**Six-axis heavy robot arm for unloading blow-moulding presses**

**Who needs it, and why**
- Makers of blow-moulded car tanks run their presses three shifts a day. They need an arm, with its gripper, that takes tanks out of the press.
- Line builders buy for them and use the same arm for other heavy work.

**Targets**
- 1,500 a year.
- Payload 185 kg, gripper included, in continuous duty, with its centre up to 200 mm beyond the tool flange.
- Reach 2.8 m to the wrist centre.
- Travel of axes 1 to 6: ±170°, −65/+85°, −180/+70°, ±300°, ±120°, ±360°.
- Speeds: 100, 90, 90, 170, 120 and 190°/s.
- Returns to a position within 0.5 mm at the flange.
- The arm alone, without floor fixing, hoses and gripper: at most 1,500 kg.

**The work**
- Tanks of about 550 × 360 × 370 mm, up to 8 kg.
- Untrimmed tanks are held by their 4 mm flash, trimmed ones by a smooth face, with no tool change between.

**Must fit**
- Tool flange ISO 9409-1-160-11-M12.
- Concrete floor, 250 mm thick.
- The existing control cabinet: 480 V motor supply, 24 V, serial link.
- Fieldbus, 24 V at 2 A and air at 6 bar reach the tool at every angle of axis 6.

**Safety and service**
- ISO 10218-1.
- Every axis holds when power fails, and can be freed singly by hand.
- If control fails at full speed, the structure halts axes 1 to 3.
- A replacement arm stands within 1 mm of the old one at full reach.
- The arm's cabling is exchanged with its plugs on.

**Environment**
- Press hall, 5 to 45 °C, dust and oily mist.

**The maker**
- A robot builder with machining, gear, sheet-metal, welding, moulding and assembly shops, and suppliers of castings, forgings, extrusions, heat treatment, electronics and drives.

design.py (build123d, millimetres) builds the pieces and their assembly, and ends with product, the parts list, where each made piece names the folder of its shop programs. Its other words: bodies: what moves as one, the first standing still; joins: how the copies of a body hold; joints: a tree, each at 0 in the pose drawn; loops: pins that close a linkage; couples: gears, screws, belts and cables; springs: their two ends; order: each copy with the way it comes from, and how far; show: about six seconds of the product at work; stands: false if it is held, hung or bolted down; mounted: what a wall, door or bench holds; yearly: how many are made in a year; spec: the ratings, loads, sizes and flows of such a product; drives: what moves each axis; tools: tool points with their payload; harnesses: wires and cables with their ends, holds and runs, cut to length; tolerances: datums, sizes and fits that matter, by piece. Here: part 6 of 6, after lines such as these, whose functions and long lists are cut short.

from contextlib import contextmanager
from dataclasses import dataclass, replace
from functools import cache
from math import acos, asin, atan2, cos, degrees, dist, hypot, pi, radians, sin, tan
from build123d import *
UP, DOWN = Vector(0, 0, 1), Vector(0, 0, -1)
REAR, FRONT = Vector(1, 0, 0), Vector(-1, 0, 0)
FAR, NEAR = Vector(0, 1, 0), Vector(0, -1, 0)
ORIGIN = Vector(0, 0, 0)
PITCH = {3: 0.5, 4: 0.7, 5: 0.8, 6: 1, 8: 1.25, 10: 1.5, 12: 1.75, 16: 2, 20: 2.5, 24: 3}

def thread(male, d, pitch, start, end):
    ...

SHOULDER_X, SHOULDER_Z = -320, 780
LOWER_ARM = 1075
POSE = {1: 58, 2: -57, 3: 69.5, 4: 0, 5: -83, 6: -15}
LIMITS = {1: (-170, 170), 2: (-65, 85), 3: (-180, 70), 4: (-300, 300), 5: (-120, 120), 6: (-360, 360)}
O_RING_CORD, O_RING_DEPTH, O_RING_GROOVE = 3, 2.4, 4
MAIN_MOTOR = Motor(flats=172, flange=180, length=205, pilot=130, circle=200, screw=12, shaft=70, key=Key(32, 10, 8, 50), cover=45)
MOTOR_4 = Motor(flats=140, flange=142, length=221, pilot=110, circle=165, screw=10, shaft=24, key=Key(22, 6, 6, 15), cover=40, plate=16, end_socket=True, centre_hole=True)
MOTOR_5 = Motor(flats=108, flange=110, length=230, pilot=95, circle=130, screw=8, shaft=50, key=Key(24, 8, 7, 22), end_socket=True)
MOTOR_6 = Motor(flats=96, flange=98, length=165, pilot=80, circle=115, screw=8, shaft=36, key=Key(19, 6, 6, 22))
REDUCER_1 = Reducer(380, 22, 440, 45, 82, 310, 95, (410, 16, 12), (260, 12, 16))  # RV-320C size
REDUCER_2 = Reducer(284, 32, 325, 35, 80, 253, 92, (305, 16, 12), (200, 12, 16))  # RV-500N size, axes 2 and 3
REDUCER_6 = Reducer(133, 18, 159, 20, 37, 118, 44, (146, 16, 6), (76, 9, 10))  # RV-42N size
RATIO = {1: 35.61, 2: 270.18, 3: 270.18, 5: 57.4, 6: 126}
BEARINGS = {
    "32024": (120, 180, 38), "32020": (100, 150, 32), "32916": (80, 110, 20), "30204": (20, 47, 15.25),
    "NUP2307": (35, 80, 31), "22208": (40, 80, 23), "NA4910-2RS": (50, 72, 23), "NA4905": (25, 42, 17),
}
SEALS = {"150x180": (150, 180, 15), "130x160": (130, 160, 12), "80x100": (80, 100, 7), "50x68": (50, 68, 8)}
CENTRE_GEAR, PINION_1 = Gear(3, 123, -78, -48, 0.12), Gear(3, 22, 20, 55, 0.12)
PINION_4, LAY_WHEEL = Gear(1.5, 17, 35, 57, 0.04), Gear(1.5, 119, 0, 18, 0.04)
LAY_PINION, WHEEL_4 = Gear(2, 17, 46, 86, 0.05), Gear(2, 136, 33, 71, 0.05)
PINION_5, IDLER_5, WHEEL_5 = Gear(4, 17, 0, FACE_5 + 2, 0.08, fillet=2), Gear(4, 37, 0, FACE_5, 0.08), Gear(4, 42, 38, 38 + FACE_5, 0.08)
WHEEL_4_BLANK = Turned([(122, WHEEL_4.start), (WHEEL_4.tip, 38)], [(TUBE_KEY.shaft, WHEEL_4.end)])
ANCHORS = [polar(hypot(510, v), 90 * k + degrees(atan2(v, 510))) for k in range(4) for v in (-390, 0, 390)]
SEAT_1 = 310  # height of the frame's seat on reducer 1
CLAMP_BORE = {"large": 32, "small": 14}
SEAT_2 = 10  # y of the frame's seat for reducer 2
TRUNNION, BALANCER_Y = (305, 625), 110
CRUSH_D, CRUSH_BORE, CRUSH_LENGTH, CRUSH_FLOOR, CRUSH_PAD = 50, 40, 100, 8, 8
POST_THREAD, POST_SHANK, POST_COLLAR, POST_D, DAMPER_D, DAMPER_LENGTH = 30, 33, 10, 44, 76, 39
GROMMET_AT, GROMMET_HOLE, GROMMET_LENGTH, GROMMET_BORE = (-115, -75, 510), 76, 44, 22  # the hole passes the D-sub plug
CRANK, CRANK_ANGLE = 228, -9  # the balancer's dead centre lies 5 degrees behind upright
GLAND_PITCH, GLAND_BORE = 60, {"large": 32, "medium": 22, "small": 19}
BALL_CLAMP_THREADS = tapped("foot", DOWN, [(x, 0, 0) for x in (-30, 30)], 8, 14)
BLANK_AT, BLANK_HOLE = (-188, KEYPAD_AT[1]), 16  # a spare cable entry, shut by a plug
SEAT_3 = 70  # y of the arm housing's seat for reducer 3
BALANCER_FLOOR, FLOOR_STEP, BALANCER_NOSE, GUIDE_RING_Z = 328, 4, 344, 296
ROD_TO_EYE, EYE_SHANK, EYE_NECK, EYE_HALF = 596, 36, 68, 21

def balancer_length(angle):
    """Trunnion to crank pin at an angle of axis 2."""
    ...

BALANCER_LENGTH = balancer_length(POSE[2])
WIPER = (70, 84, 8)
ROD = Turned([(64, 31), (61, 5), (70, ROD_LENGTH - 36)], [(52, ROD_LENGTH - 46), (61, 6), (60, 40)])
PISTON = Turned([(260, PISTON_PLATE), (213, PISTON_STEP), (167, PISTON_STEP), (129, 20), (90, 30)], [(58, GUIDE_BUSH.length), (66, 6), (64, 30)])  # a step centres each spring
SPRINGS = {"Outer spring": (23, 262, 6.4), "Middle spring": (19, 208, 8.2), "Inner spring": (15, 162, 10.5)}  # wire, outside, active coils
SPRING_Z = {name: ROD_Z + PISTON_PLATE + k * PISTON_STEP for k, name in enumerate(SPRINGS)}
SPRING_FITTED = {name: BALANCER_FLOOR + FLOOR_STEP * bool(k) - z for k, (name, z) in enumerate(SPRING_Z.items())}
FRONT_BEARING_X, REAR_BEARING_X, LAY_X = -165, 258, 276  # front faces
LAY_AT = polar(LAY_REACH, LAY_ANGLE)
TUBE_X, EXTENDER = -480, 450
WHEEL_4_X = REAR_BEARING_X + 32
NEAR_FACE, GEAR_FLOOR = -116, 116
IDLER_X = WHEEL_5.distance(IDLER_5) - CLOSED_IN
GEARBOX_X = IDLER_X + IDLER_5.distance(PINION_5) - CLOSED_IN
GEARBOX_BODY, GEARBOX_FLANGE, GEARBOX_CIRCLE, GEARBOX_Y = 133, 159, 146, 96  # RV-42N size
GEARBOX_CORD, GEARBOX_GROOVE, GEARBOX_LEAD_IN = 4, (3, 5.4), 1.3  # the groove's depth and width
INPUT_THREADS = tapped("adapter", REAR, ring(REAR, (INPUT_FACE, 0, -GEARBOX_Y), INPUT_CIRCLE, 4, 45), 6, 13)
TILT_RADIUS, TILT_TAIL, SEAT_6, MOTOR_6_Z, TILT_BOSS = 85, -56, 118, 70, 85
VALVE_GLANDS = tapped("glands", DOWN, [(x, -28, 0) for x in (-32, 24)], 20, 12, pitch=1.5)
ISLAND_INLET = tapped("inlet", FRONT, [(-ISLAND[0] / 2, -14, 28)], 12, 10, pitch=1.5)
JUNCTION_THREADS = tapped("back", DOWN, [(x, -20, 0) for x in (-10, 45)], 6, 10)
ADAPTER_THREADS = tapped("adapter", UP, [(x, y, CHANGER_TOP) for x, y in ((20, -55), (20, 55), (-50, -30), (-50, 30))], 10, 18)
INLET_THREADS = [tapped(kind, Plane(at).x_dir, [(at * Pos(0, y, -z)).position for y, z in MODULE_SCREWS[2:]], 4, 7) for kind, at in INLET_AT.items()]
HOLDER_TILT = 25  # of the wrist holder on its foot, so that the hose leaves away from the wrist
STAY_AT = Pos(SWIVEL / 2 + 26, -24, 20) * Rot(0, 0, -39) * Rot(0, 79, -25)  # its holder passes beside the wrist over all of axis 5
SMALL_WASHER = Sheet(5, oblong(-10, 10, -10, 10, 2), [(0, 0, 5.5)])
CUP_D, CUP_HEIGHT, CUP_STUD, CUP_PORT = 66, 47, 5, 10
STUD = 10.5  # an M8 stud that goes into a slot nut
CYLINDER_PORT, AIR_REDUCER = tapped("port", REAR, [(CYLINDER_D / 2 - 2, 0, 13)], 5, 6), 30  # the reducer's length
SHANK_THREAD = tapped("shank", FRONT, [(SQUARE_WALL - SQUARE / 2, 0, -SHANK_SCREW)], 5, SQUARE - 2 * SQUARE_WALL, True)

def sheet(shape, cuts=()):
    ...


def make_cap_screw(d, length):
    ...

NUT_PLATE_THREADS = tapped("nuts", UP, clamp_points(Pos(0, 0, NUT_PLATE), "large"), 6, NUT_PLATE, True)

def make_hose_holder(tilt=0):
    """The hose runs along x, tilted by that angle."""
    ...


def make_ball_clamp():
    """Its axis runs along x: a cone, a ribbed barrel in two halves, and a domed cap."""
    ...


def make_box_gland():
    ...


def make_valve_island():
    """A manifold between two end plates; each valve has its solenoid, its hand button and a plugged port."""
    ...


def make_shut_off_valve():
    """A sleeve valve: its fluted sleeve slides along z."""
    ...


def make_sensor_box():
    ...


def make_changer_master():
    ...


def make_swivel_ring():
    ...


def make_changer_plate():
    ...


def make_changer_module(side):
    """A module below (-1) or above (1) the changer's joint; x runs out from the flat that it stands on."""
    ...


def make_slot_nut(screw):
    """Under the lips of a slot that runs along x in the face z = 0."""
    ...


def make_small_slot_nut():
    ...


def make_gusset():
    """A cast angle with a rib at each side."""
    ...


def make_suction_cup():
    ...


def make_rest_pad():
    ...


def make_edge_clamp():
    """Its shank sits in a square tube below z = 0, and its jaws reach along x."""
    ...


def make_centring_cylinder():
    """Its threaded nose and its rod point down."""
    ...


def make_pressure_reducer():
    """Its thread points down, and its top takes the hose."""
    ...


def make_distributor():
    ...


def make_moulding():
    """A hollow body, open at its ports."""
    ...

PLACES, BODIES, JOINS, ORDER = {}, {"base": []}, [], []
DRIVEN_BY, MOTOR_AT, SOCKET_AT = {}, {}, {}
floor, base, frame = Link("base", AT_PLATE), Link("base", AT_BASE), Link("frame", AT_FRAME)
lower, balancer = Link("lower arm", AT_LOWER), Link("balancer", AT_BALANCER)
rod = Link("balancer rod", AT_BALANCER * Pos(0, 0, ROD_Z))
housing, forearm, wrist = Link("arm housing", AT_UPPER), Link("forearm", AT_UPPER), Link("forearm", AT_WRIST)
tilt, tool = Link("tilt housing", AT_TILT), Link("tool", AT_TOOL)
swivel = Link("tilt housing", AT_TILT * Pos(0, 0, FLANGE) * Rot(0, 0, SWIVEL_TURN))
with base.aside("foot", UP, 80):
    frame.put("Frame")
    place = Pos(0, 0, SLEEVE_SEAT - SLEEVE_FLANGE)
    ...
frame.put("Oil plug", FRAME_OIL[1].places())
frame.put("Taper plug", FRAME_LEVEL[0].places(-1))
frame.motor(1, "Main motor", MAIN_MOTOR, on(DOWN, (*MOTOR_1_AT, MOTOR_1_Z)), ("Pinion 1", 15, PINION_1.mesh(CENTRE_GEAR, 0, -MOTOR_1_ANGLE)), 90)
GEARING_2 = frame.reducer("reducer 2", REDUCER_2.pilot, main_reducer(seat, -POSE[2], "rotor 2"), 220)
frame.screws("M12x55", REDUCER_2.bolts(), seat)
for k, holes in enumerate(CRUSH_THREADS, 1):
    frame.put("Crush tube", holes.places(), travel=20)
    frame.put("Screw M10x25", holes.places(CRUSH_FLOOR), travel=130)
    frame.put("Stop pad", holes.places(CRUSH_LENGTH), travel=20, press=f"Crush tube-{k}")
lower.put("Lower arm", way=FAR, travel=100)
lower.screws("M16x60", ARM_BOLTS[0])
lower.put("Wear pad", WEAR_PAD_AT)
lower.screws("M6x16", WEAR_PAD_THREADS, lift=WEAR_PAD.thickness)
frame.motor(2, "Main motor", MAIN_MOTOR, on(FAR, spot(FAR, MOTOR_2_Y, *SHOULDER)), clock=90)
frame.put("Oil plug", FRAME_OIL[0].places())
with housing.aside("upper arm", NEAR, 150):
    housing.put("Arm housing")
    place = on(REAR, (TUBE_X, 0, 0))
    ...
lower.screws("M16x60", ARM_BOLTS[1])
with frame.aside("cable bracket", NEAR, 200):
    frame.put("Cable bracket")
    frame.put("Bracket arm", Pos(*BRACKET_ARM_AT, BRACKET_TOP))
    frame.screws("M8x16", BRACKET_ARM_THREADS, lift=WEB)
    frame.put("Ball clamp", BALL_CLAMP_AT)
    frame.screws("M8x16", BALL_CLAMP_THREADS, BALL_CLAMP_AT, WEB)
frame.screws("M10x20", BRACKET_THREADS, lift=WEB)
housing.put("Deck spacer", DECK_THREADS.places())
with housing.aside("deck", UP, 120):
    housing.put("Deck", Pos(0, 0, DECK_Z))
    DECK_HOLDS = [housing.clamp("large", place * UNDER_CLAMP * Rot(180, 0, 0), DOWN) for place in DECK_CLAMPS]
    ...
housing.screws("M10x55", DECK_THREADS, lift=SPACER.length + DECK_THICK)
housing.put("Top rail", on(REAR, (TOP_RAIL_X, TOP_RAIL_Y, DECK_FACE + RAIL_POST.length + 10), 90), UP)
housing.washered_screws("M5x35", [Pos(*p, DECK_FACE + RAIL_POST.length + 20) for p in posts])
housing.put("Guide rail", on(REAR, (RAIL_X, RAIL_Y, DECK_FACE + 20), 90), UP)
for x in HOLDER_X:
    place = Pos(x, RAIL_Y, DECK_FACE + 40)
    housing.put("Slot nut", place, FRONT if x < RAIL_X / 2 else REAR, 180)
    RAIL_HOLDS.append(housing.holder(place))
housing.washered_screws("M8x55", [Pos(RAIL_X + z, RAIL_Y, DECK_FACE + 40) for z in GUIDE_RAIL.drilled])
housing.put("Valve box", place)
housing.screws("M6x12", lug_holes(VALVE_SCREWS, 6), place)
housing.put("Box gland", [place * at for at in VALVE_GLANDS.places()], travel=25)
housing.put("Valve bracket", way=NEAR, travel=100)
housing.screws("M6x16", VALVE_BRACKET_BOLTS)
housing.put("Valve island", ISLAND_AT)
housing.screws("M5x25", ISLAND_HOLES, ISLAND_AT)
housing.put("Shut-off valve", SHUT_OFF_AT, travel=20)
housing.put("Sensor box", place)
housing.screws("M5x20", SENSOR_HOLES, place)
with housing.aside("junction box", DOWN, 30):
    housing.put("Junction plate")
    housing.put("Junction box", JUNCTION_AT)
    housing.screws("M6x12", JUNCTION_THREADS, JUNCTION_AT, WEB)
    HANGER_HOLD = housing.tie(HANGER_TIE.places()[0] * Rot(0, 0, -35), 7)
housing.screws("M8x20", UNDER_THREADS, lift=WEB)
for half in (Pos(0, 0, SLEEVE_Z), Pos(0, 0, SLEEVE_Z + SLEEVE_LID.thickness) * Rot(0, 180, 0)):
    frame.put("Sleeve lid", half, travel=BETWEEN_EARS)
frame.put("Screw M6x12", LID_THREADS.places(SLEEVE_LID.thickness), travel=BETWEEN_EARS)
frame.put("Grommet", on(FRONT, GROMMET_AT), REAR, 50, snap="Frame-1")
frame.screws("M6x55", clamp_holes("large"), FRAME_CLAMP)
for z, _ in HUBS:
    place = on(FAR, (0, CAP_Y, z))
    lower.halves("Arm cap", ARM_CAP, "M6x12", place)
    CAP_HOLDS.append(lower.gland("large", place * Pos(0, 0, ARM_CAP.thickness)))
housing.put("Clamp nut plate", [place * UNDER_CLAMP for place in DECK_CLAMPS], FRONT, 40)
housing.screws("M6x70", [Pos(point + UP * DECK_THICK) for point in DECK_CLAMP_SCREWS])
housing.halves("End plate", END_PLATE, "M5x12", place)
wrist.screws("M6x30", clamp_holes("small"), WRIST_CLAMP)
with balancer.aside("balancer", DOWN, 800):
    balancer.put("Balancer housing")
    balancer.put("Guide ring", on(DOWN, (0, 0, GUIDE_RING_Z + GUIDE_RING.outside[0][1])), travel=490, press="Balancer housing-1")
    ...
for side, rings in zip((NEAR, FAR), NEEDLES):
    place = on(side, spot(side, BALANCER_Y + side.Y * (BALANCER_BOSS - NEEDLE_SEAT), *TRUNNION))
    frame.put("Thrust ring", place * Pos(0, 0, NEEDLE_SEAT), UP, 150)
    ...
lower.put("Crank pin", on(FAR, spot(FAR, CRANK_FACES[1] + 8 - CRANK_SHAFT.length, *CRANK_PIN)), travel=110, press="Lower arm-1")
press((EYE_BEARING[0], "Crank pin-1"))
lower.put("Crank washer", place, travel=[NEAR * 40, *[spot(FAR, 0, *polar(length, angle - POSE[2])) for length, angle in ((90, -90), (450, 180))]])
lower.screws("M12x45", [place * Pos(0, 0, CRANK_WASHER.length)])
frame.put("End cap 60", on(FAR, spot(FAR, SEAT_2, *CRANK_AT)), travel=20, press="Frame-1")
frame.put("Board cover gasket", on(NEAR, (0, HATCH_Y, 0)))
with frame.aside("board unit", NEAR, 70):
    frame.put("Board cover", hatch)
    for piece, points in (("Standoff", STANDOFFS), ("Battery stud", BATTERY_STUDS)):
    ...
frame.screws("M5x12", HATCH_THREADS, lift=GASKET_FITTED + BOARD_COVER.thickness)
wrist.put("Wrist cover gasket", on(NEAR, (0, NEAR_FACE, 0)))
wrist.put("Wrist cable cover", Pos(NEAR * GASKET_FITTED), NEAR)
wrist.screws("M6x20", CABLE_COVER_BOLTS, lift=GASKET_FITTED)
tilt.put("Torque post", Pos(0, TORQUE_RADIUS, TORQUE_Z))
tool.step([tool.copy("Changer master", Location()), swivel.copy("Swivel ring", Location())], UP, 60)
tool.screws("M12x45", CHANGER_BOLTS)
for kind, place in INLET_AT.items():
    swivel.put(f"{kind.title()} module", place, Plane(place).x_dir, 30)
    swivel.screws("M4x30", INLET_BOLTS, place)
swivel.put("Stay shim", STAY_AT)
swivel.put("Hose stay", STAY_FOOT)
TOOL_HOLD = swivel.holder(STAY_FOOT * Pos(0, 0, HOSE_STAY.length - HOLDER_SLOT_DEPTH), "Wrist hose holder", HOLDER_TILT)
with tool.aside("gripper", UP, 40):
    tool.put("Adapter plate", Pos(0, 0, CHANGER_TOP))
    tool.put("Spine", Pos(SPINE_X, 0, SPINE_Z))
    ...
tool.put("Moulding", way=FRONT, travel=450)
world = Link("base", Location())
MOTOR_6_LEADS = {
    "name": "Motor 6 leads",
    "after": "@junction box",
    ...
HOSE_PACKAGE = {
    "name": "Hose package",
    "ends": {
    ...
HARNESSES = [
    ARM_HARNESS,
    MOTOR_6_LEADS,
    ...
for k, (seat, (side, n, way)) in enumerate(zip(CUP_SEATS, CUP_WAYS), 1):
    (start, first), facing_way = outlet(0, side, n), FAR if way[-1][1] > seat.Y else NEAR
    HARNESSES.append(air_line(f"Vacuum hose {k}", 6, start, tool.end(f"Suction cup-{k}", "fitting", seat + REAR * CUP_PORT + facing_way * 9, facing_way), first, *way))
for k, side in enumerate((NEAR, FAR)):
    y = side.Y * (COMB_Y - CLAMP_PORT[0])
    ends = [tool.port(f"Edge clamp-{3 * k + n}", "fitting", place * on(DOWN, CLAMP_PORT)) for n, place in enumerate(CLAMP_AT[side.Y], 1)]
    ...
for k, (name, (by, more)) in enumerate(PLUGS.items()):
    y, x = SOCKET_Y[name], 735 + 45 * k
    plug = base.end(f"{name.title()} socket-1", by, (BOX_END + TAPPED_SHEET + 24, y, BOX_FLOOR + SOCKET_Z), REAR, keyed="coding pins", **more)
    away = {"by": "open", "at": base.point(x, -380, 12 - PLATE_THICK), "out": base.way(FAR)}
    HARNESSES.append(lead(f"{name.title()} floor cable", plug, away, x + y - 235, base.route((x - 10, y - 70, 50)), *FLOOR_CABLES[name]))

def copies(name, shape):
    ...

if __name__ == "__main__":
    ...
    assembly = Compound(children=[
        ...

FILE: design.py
        *copies("Hose holder", make_hose_holder()),  # Hose holder
        *copies("Wrist hose holder", make_hose_holder(HOLDER_TILT)),  # Wrist hose holder
        *copies("Valve island", make_valve_island()),  # Valve island
        *copies("Sensor box", make_sensor_box()),  # Sensor box
        *copies("Changer master", make_changer_master()),  # Changer master
        *copies("Changer plate", make_changer_plate()),  # Changer plate
        *copies("Swivel ring", make_swivel_ring()),  # Swivel ring
        *copies("Signal module", make_changer_module(-1)),  # Signal module
        *copies("Air module", make_changer_module(-1)),  # Air module
        *copies("Slot nut", make_slot_nut(8)),  # Slot nut
        *copies("Slot nut M5", make_slot_nut(5)),  # Slot nut M5
        *copies("Small plate washer", sheet(SMALL_WASHER)),  # Small plate washer
        *copies("Small slot nut", make_small_slot_nut()),  # Small slot nut
        *copies("Gusset", make_gusset()),  # Gusset
        *copies("Edge clamp", make_edge_clamp()),  # Edge clamp
        *copies("Centring cylinder", make_centring_cylinder()),  # Centring cylinder
        *copies("Pressure reducer", make_pressure_reducer()),  # Pressure reducer
        *copies("Distributor", make_distributor()),  # Distributor
        *copies("Ball clamp", make_ball_clamp()),  # Ball clamp
        *copies("Box gland", make_box_gland()),  # Box gland
        *copies("Shut-off valve", make_shut_off_valve()),  # Shut-off valve
        *copies("Suction cup", make_suction_cup()),  # Suction cup
        *copies("Rest pad", make_rest_pad()),  # Rest pad
        *copies("Moulding", make_moulding()),  # Moulding
        *copies("Screw M3x8", make_cap_screw(3, 8)),  # Screw M3x8
        *copies("Screw M4x8", make_cap_screw(4, 8)),  # Screw M4x8
        *copies("Screw M4x30", make_cap_screw(4, 30)),  # Screw M4x30
        *copies("Screw M5x10", make_cap_screw(5, 10)),  # Screw M5x10
        *copies("Screw M5x12", make_cap_screw(5, 12)),  # Screw M5x12
        *copies("Screw M5x20", make_cap_screw(5, 20)),  # Screw M5x20
        *copies("Screw M5x25", make_cap_screw(5, 25)),  # Screw M5x25
        *copies("Screw M5x30", make_cap_screw(5, 30)),  # Screw M5x30
        *copies("Screw M5x35", make_cap_screw(5, 35)),  # Screw M5x35
        *copies("Screw M5x60", make_cap_screw(5, 60)),  # Screw M5x60
        *copies("Screw M6x12", make_cap_screw(6, 12)),  # Screw M6x12
        *copies("Screw M6x16", make_cap_screw(6, 16)),  # Screw M6x16
        *copies("Screw M6x20", make_cap_screw(6, 20)),  # Screw M6x20
        *copies("Screw M6x25", make_cap_screw(6, 25)),  # Screw M6x25
        *copies("Screw M6x30", make_cap_screw(6, 30)),  # Screw M6x30
        *copies("Screw M6x40", make_cap_screw(6, 40)),  # Screw M6x40
        *copies("Screw M6x55", make_cap_screw(6, 55)),  # Screw M6x55
        *copies("Screw M6x70", make_cap_screw(6, 70)),  # Screw M6x70
        *copies("Screw M6x100", make_cap_screw(6, 100)),  # Screw M6x100
        *copies("Screw M8x16", make_cap_screw(8, 16)),  # Screw M8x16
        *copies("Screw M8x20", make_cap_screw(8, 20)),  # Screw M8x20
        *copies("Screw M8x25", make_cap_screw(8, 25)),  # Screw M8x25
        *copies("Screw M8x30", make_cap_screw(8, 30)),  # Screw M8x30
        *copies("Screw M8x35", make_cap_screw(8, 35)),  # Screw M8x35
        *copies("Screw M8x40", make_cap_screw(8, 40)),  # Screw M8x40
        *copies("Screw M8x55", make_cap_screw(8, 55)),  # Screw M8x55
        *copies("Screw M10x20", make_cap_screw(10, 20)),  # Screw M10x20
        *copies("Screw M10x25", make_cap_screw(10, 25)),  # Screw M10x25
        *copies("Screw M10x30", make_cap_screw(10, 30)),  # Screw M10x30
        *copies("Screw M10x35", make_cap_screw(10, 35)),  # Screw M10x35
        *copies("Screw M10x55", make_cap_screw(10, 55)),  # Screw M10x55
        *copies("Screw M10x70", make_cap_screw(10, 70)),  # Screw M10x70
        *copies("Screw M10x65", make_cap_screw(10, 65)),  # Screw M10x65
        *copies("Screw M12x30", make_cap_screw(12, 30)),  # Screw M12x30
        *copies("Screw M12x35", make_cap_screw(12, 35)),  # Screw M12x35
        *copies("Screw M12x45", make_cap_screw(12, 45)),  # Screw M12x45
        *copies("Screw M12x55", make_cap_screw(12, 55)),  # Screw M12x55
        *copies("Screw M12x65", make_cap_screw(12, 65)),  # Screw M12x65
        *copies("Screw M12x100", make_cap_screw(12, 100)),  # Screw M12x100
        *copies("Screw M16x60", make_cap_screw(16, 60)),  # Screw M16x60
    ])

# ---------------------------------------------------------------- Product

ORANGE, BLACK, DARK, BLACKENED = "#d4550f paint", "black paint", "dark grey paint", "blackened steel"
IRON, A356, S235 = "ductile iron", "aluminium A356", "mild steel S235"  # the foundry ages the A356 castings to T6; not listed as a step
C45, CRMO, GEAR_STEEL = "steel C45", "alloy steel 42CrMo4", "case-hardening steel 16MnCr5"


def made(material, finish, *names):
    return {name: {"folder": name.lower().replace(" ", "_"), "material": material, "finish": finish} for name in names}


def bought(name, finish, material=None, grams=None, threads=None, **more):
    given = {"material": material, "grams": grams, "threads": threads, **more}
    return {"bought": name, "finish": finish, **{word: value for word, value in given.items() if value}}


def female(d, start, end, pitch=None):
    return [thread(False, d, pitch or PITCH[d], (0, 0, start), (0, 0, end))]


def male(d, start, end, pitch=None):
    return [thread(True, d, pitch or PITCH[d], (0, 0, start), (0, 0, end))]


def motor_parts(kind, motor, rating, grams):
    name = f"AC servo motor 480 V {rating} with brake, PTC thermistor and resolver"
    return {
        kind: bought(name, ORANGE, grams=0.7 * grams, threads=motor.cover and motor.cover_threads().threads()),
        f"{kind} rotor": bought(name, "steel", grams=0.2 * grams, threads=motor.shaft_thread().threads()),
        f"{kind} brake": bought(name, BLACKENED, grams=0.095 * grams),
        f"{kind} resolver": bought(name, "copper", grams=0.005 * grams),
    }


def reducer_parts(name, unit, parts, finish=BLACKENED):
    return {part: bought(name, finish, grams=grams, threads="carrier" in part and unit.threads().threads()) for part, grams in parts.items()}


TOOL_CHANGER = "swivel tool changer with spring-held ball lock, rotary union for air and 4-way slip ring 24 V 3 A, ISO 9409-1-160"
BEARING_KINDS = {"NUP2307": "cylindrical roller", "22208": "spherical roller", "NA4910-2RS": "sealed needle roller", "NA4905": "needle roller"}
BEARING_CLEARANCES = {"NA4905": ", clearance C3"}  # its pressed-in bush closes on the outer ring
PIECES = {
    **made(S235, DARK, "Floor plate", "Box shell", "Connector plate", "Box post"),
    **made(S235, BLACK, "Cable guard", "Cable bracket", "Bracket arm", "Cable shield", "Junction plate", "Sleeve lid", "Cable carrier", "Button guard"),
    **made(S235, ORANGE, "Board cover", "Arm cap", "End plate", "Window cover"),
    **made(IRON, ORANGE, "Base", "Frame", "Lower arm", "Balancer housing", "Forearm tube", "Wrist fork", "Tilt housing"),
    **made(A356, ORANGE, "Arm housing", "Extender", "Balancer cover", "Gear cover", "Wrist cable cover", "Wrist gear cover", "Motor 1 cover", "Main motor cover", "Motor 4 cover", "Motor 6 cover"),
    **made(CRMO, BLACKENED, "Guide sleeve", "Damper post", "Rod eye", "Crank pin", "Idler pin", "Wrist trunnion", "Tool disc"),
    **made(CRMO, ORANGE, "Trunnion pin"),
    **made(C45, BLACKENED, "Piston", "Seal carrier", "Crank washer", "Hose stay", "Cable sleeve", "Idler spacer", "Preload ring", "Layshaft bush", "Pinion bush"),
    **made(C45, BLACKENED, "Torque post"),
    **made(S235, BLACKENED, "Torque plate", "Stop pin"),
    **made(C45, "chrome", "Balancer rod", "Guide tube"),
    **made(GEAR_STEEL, "steel", "Pinion 1", "Pinion 4", "Lay wheel", "Layshaft", "Wheel 4", "Pinion 5", "Idler 5", "Wheel 5"),
    **made("spring steel", BLACKENED, *SPRINGS),
    **made("phosphor bronze", "bronze", "Guide ring", "Guide bush"),
    **made("acetal (POM)", "black plastic", "Thrust ring", "Glide disc", "Cable drum"),
    **made("rubber NBR", "black rubber", "Board cover gasket", "Wrist cover gasket", "Motor 6 gasket", "Window gasket"),
    **made("FR4", "green plastic", "Measuring board", "Brake board"),
    **made(S235, "light grey paint", "Valve bracket"),
    **made("aluminium 5052-H32", "aluminium", "Box lid", "Horn plate", "Brace", "Cradle web"),
    **made("aluminium 6061-T6", "aluminium", "Deck", "Deck spacer", "Adapter plate", "Pillar", "Strut", "Wear pad", "Crush tube", "Motor adapter"),
    **made("aluminium 6063-T6", "aluminium", "Guide rail", "Rail post", "Top rail", "Spine", "Cross bar", "Cup rail", "Short rail", "Middle rail", "Foot bar", "Side bar"),
    **made("aluminium 6063-T6", "aluminium", "Back bar", "Upright", "Lower outrigger", "Outrigger", "Upper outrigger", "Horn", "Horn tip"),
    **motor_parts("Main motor", MAIN_MOTOR, "30 Nm 4200 rpm", 25000),
    **motor_parts("Motor 4", MOTOR_4, "23 Nm 2000 rpm", 17000),
    **motor_parts("Motor 5", MOTOR_5, "14 Nm 3000 rpm", 10000),
    **motor_parts("Motor 6", MOTOR_6, "6 Nm 4200 rpm", 6000),
    **reducer_parts("hollow cycloidal reducer RV-320C 35.61:1 with centre gear", REDUCER_1, {"Reducer 1 case": 32000, "Reducer 1 carrier": 48000, "Centre gear": 15000}),
    **reducer_parts("cycloidal reducer of RV-500N size 270.18:1", REDUCER_2, {"Main reducer case": 20000, "Main reducer carrier": 36000, "Main input gear": 1500}),
    **reducer_parts("cycloidal reducer RV-42N 126:1", REDUCER_6, {"Reducer 6 case": 2500, "Reducer 6 carrier": 3700, "Input gear 6": 150}, "steel"),
    **reducer_parts("right-angle cycloidal gearhead of RV-42N size 57.4:1, 412 Nm, 1029 Nm peak", None, {"Gearbox 5 case": 6400, "Gearbox 5 output": 4500, "Gearbox 5 input": 400}),
    **{
        f"Bearing {name} {part} ring": bought(f"{BEARING_KINDS.get(name, 'taper roller')} bearing {name} {'x'.join(map(str, sizes))}{BEARING_CLEARANCES.get(name, '')}", "steel", "bearing steel 100Cr6")
        for name, sizes in BEARINGS.items() for part in ("inner", "outer")
    },
    **{f"Lip seal {name}": bought(f"radial shaft seal DIN 3760 {name}x{sizes[2]}", "black rubber", "rubber NBR") for name, sizes in SEALS.items()},
    **{name: {"bought": f"ORING {name.split()[1]}x{O_RING_CORD}", "material": "rubber NBR"} for name in PLACES if name.startswith("O-ring")},
    "O-ring 125": {"bought": f"ORING 125x{GEARBOX_CORD}", "material": "rubber NBR"},
    **{name: {"bought": name.replace("Screw", "ISO4762")} for name in PLACES if name.startswith("Screw")},
    "Foot bolt": {"bought": "ISO4017 M24x80"},
    "Foot washer": {"bought": "ISO7089 M24"},
    "Anchor stud": {"bought": "ROD M20x70"},
    "Anchor washer": {"bought": "ISO7089 M20"},
    "Anchor nut": {"bought": "ISO4032 M20"},
    "Standoff": {"bought": "STANDOFF M3x15"},
    "Tube key": bought("parallel key DIN 6885 A 25x14x63", "steel", C45),
    "Layshaft key": bought("parallel key DIN 6885 A 8x7x18", "steel", C45),
    "Battery stud": {"bought": "STUD M4x12"},
    "Battery nut": {"bought": "ISO10511 M4"},
    "Earth stud": {"bought": "ROD M6x25"},
    "Earth nut": {"bought": "ISO4032 M6"},
    "Dowel": {"bought": "ISO2338 12x30"},
    "Cover dowel": {"bought": "ISO2338 8x20"},
    "Circlip": bought("circlip DIN 472 80x2.5", BLACKENED, "spring steel", flexible=True),
    "Stay shim": bought("shim ring DIN 988 12x18x0.5", "steel", "spring steel"),

    # Each of these two shims is chosen or peeled to preload its pair of taper roller bearings; drawn at its mean thickness
    "Layshaft shim": bought("shim ring DIN 988 37x47x0.5", "steel", "spring steel"),
    "Trunnion shim": bought("laminated shim ring 80x94x1", "steel", "stainless steel 304"),
    "Grommet": bought(f"split sleeve grommet {GROMMET_HOLE}/{GROMMET_BORE}", "black rubber", "rubber NBR"),
    "Lock nut": bought("shaft nut KMFE18 M90x2 with locking screw", "steel", C45, threads=female(90, 0, 19, 2)),
    "Oil plug": bought("screw plug DIN 908 M20x1.5 with bonded seal", "zinc steel", C45, threads=male(20, 0, -14, 1.5)),
    "Small oil plug": bought("taper plug DIN 906 M10x1", "zinc steel", C45, threads=male(10, 0, -8, 1)),
    "Taper plug": bought("taper plug DIN 906 M16x1.5", "zinc steel", C45, threads=male(16, 0, -10, 1.5)),
    **{f"End cap {d}": bought(f"rubber-covered end cap {d}x8", "black rubber", "rubber NBR") for d in (60, 80)},
    "Damper": bought(f"polyurethane buffer sleeve {POST_D - 1}x{DAMPER_D}x{DAMPER_LENGTH}, 95 Shore A", "black rubber", "TPU"),
    "Stop pad": bought(f"polyurethane plug-in buffer for tube {CRUSH_D}x{(CRUSH_D - CRUSH_BORE) // 2}, 95 Shore A", "black rubber", "TPU"),
    "Blanking plug": bought(f"push-in blanking plug {BLANK_HOLE}", "black rubber", "rubber NBR"),
    "Wiper": bought(f"metal-cased rod wiper {'x'.join(map(str, WIPER))}", "black rubber", "rubber NBR"),
    "Grease nipple": bought("grease nipple DIN 71412 A M8x1", "zinc steel", C45, threads=male(8, 0, -5.5, 1)),
    "Plate washer": bought("square plate washer M8 40x40x5", "zinc steel", S235),
    **{f"{size.title()} cable clamp": bought(f"two-part cable clamp DIN 3015, {d} mm", "black plastic", "PP") for size, d in CLAMP_BORE.items()},
    **{f"{size.title()} gland": bought(f"split flange cable gland {d}", "black plastic", "PA6") for size, d in GLAND_BORE.items()},
    "Clamp nut plate": bought("DIN 3015 plate with two M6 nuts", "zinc steel", S235, threads=NUT_PLATE_THREADS.threads()),
    "Tie mount": bought("screw-down cable tie mount, M5", "black plastic", "PA6"),
    "Power socket": bought("modular heavy-duty bulkhead socket, size 24B, 500 V: three 4-way 40 A and three 8-way 16 A modules", "grey paint", grams=520),
    "Customer socket": bought("modular heavy-duty bulkhead socket, size 10B, with air coupling", "grey paint", grams=300),
    "Signal socket": bought("M23 flange socket", "nickel", grams=70),
    "Keypad": bought("rubber keypad with six caps", "black rubber", "silicone"),
    "Battery": bought("lithium battery pack 7.2 V 3.6 Ah with fuse and holder", "blue plastic", grams=90),
    "Hose holder": bought("system support clamp for corrugated conduit, 45 outside", "black plastic", "PA6"),
    "Wrist hose holder": bought("system support clamp with angled foot for corrugated conduit, 45 outside", "black plastic", "PA6"),
    "Ball clamp": bought("ball-joint system clamp for corrugated conduit NW70, with blanking cone and cap", "black plastic", grams=650, threads=BALL_CLAMP_THREADS.threads()),
    "Valve box": bought("fieldbus I/O box 24 V IP67", DARK, grams=700, threads=VALVE_GLANDS.threads()),
    "Box gland": bought("cable gland M20x1.5 with blanking insert", "nickel", grams=60, threads=male(20, 0, -9, 1.5)),
    "Valve island": bought("valve island 24 V with six 5/2 valves and silencer", "black plastic", grams=700, threads=ISLAND_INLET.threads()),
    "Shut-off valve": bought("3/2 hand slide valve M12x1.5", "red plastic", grams=90, threads=male(12, 0, -8, 1.5)),
    "Sensor box": bought("sensor distributor 24 V IP67", "#59627f plastic", grams=180),
    "Junction box": bought("die-cast terminal box IP67", BLACK, grams=550, threads=JUNCTION_THREADS.threads()),
    "Changer master": bought(TOOL_CHANGER, BLACK, grams=5300),
    "Swivel ring": bought(TOOL_CHANGER, BLACK, grams=900, threads=[thread(False, 12, PITCH[12], STAY_AT.position, (STAY_AT * Pos(0, 0, -19)).position), *[t for holes in INLET_THREADS for t in holes.threads()]]),
    "Signal module": bought(TOOL_CHANGER, "grey paint", grams=300),
    "Air module": bought(TOOL_CHANGER, "#4a4d35 paint", grams=300),
    "Changer plate": bought(TOOL_CHANGER, BLACK, grams=3000, threads=ADAPTER_THREADS.threads()),
    "Slot nut": bought("T-slot nut 8 M8", "zinc steel", C45, threads=female(8, -2, -10.3)),
    "Slot nut M5": bought("T-slot nut 8 M5", "zinc steel", C45, threads=female(5, -2, -10.3)),
    "Small slot nut": bought("T-slot nut 5 M5", "zinc steel", C45, threads=female(5, -0.4, -5.6)),
    "Small plate washer": bought("square plate washer M5 20x20x5", "zinc steel", S235),
    "Gusset": bought("die-cast gusset bracket for slot 8 profiles", "aluminium", "aluminium A380"),
    "Suction cup": bought(f"bellows suction cup {CUP_D} with M5 holder", "#b98a5a plastic", grams=60, threads=male(5, 0, -CUP_STUD)),
    "Rest pad": bought("pressure spindle M8 with flanged lock nut and rubber pad 30", "blackened steel", grams=95, threads=male(8, 0, -STUD)),
    "Edge clamp": bought("pneumatic sprue gripper, bore 20, spring opened, 150 N at 6 bar, with square shank", "grey paint", grams=170, threads=SHANK_THREAD.threads()),
    "Centring cylinder": bought("single-acting short-stroke air cylinder, bore 50, with M12 nose", "#4a4d35 paint", grams=290, threads=male(12, 0, -10) + CYLINDER_PORT.threads()),
    "Pressure reducer": bought("screw-in pressure reducer M5 for hose 4, set to 1.5 bar, with free return flow", "nickel", grams=30, threads=male(5, 0, -5)),
    "Vacuum ejector": bought("fieldbus vacuum ejector 24 V with filter and a 3/2 valve for the clamps", BLACK, grams=900),
    "Distributor": bought("eight-way air distributor block with plugs for its spare ports", BLACK, grams=330),
    "Moulding": bought("blow-moulded car tank", "#27332b plastic", "HDPE", prop=True),
}

NUT_Z = WHEEL_4_X - TUBE_X + WHEEL_4_BLANK.length + 3
THREADS = {
    "Balancer rod": male(64, 0, 31, 2) + female(60, ROD.length, ROD.length - 40, 2),
    "Piston": female(64, PISTON.length - 30, PISTON.length, 2),
    "Rod eye": male(60, 0, 31, 2),
    "Forearm tube": male(90, NUT_Z + 18, NUT_Z, 2),
    "Gearbox 5 case": INPUT_THREADS.threads(),
    "Hose stay": male(12, 0, 15),
    "Damper post": male(POST_THREAD, 0, POST_SHANK - 5, 2),
    "Torque post": male(10, 0, 8),
    "Pillar": male(8, 0, STUD - 2),
}
for name, threads in THREADS.items():
    PIECES[name]["threads"] = threads


def hinge(name, on_body, moves, link, point, way, **more):
    return {"name": name, "type": "hinge", "on": on_body, "moves": moves, "at": link.point(point), "axis": link.way(way), **more}


def axis(k, on_body, moves, link, point, way):
    return hinge(f"axis {k}", on_body, moves, link, point, way, range=[end - POSE[k] for end in LIMITS[k]])


def rotor(k, link):
    return hinge(f"rotor {k}", link.body, f"rotor {k}", link, MOTOR_AT[k].position, Plane(MOTOR_AT[k]).z_dir)


def spur(follows, drive, follower, driver, *between):
    return {"follows": follows, "drive": drive, "ratio": -driver.teeth / follower.teeth, "between": list(between)}


def reduced(follows, drive, ratio, *between):
    return {"follows": follows, "drive": drive, "ratio": ratio, "between": list(between), "unit": True}


def move(seconds, *angles):
    """A move to these angles of the six axes."""
    return {"move": {f"axis {k}": angle - POSE[k] for k, angle in enumerate(angles, 1)}, "seconds": seconds}


# Rated: the lesser of what the motor holds without end through its gearing and what the gearing gives for its rated life. Peak: what the gearing bears.
# The reducers are rated at 3100 Nm on axis 1, 4900 Nm on axes 2 and 3, and 412 Nm on axes 5 and 6; axis 5's gears add 42/17 at 96%.
RATINGS = {1: (3100, 7800, 100), 2: (4900, 12250, 90), 3: (4900, 12250, 90), 4: (1200, 2300, 170), 5: (975, 2000, 120), 6: (412, 1020, 190)}  # Nm, Nm, degrees a second
SHORTEST = hypot(TRUNNION[0] - SHOULDER_X, TRUNNION[1] - SHOULDER_Z) - CRANK
GRIPPER_KG = 35

product = {
    "name": "Six-axis industrial robot, 185 kg, 2.8 m, with suction gripper",
    "yearly": 1500,
    "pieces": PIECES,
    "bodies": BODIES,
    "joins": JOINS,
    # Each range is that of its axis alone. The controller bars the poses in which the arm housing would meet the cable bracket or the balancer (axis 2
    # behind -57, axis 3 beyond -80), and those in which the gripper or the hose stay would meet the frame or the floor
    # The robot works inside a guarded cell.
    "joints": [
        axis(1, "base", "frame", frame, (0, 0, SEAT_1), UP),
        axis(2, "frame", "lower arm", lower, (0, SEAT_2, 0), NEAR),
        axis(3, "lower arm", "arm housing", lower, (0, SEAT_3, LOWER_ARM), NEAR),
        axis(4, "arm housing", "forearm", housing, ORIGIN, FRONT),
        axis(5, "forearm", "tilt housing", wrist, ORIGIN, NEAR),
        axis(6, "tilt housing", "tool", tilt, (0, 0, SEAT_6), UP),
        *[rotor(k, link) for k, link in enumerate((frame, frame, housing, housing, wrist, tilt), 1)],
        hinge("centre gear", "frame", "centre gear", frame, (0, 0, SEAT_1), DOWN),
        hinge("layshaft", "arm housing", "layshaft", housing, (LAY_X, *LAY_AT), REAR),
        hinge("idler 5", "forearm", "idler 5", wrist, (IDLER_X, GEAR_FLOOR + 18, 0), NEAR),
        hinge("pinion 5", "forearm", "pinion 5", wrist, (GEARBOX_X, GEARBOX_Y, 0), NEAR),
        hinge("balancer swing", "frame", "balancer", balancer, ORIGIN, FAR),
        {"name": "balancer stroke", "type": "slide", "on": "balancer", "moves": "balancer rod", "at": balancer.point(0, 0, BALANCER_FLOOR), "axis": balancer.way(UP),
         "range": [SHORTEST - BALANCER_LENGTH - 1, balancer_length(LIMITS[2][1]) - BALANCER_LENGTH + 1]},
    ],
    "loops": [{"between": ["balancer rod", "lower arm"], "at": rod.point(0, 0, ROD_TO_EYE), "axis": rod.way(FAR)}],
    "couples": [
        reduced("centre gear", "axis 1", -RATIO[1], "Centre gear-1", "Reducer 1 carrier-1"),
        spur("rotor 1", "centre gear", PINION_1, CENTRE_GEAR, "Pinion 1-1", "Centre gear-1"),
        reduced("rotor 2", "axis 2", -RATIO[2], GEARING_2[2], GEARING_2[1]),
        reduced("rotor 3", "axis 3", RATIO[3], GEARING_3[2], GEARING_3[1]),
        {**spur("layshaft", "axis 4", LAY_PINION, WHEEL_4, "Layshaft-1", "Wheel 4-1"), "ratio": WHEEL_4.teeth / LAY_PINION.teeth},
        spur("rotor 4", "layshaft", PINION_4, LAY_WHEEL, "Pinion 4-1", "Lay wheel-1"),
        spur("idler 5", "axis 5", IDLER_5, WHEEL_5, "Idler 5-1", "Wheel 5-1"),
        spur("pinion 5", "idler 5", PINION_5, IDLER_5, "Pinion 5-1", "Idler 5-1"),
        reduced("rotor 5", "pinion 5", RATIO[5], GEARING_5[2], GEARING_5[1]),
        reduced("rotor 6", "axis 6", RATIO[6], GEARING_6[2], GEARING_6[1]),
    ],
    "springs": [{"copy": f"{name}-1", "from": ["balancer rod", balancer.point(0, 0, z)], "to": ["balancer", balancer.point(0, 0, z + SPRING_FITTED[name])]} for name, z in SPRING_Z.items()],
    "drives": [{"joint": f"axis {k}", "by": DRIVEN_BY[k], "rated": rated, "peak": peak, "speed": speed, "brake": True} for k, (rated, peak, speed) in RATINGS.items()],
    "tools": [{"on": "Tool disc-1", "at": tool.point(0, 0, 200), "payload_kg": 185}],
    "harnesses": HARNESSES,
    "order": ORDER,
    # Each pair is bolted up dry, and its dowel holes are reamed through both pieces from outside
    "tolerances": {"together": [["Arm housing", "Gear cover"], ["Wrist fork", "Wrist gear cover"], ["Tilt housing", "Wheel 5"]]},
    "show": [
        move(1.5, 58, 5, 15, 0, -20, 0),
        move(0.8, 58, 30, -15, 0, -15, 0),
        move(0.8, 58, -10, 10, 0, 0, 0),
        move(1.6, -40, 15, 20, 60, -45, -50),
        move(0.6, -40, 28, 22, 60, -50, -50),
        move(1.7, *POSE.values()),
    ],
    "stands": False,
    "mounted": ["Floor plate-1", *[f"Anchor stud-{k + 1}" for k in range(len(ANCHORS))]],
    "spec": {
        "grams": 1000 * (1310 + 415 + 20 + GRIPPER_KG),
        "mates": [["Tool disc-1", "PCD 160"]],
    },
}
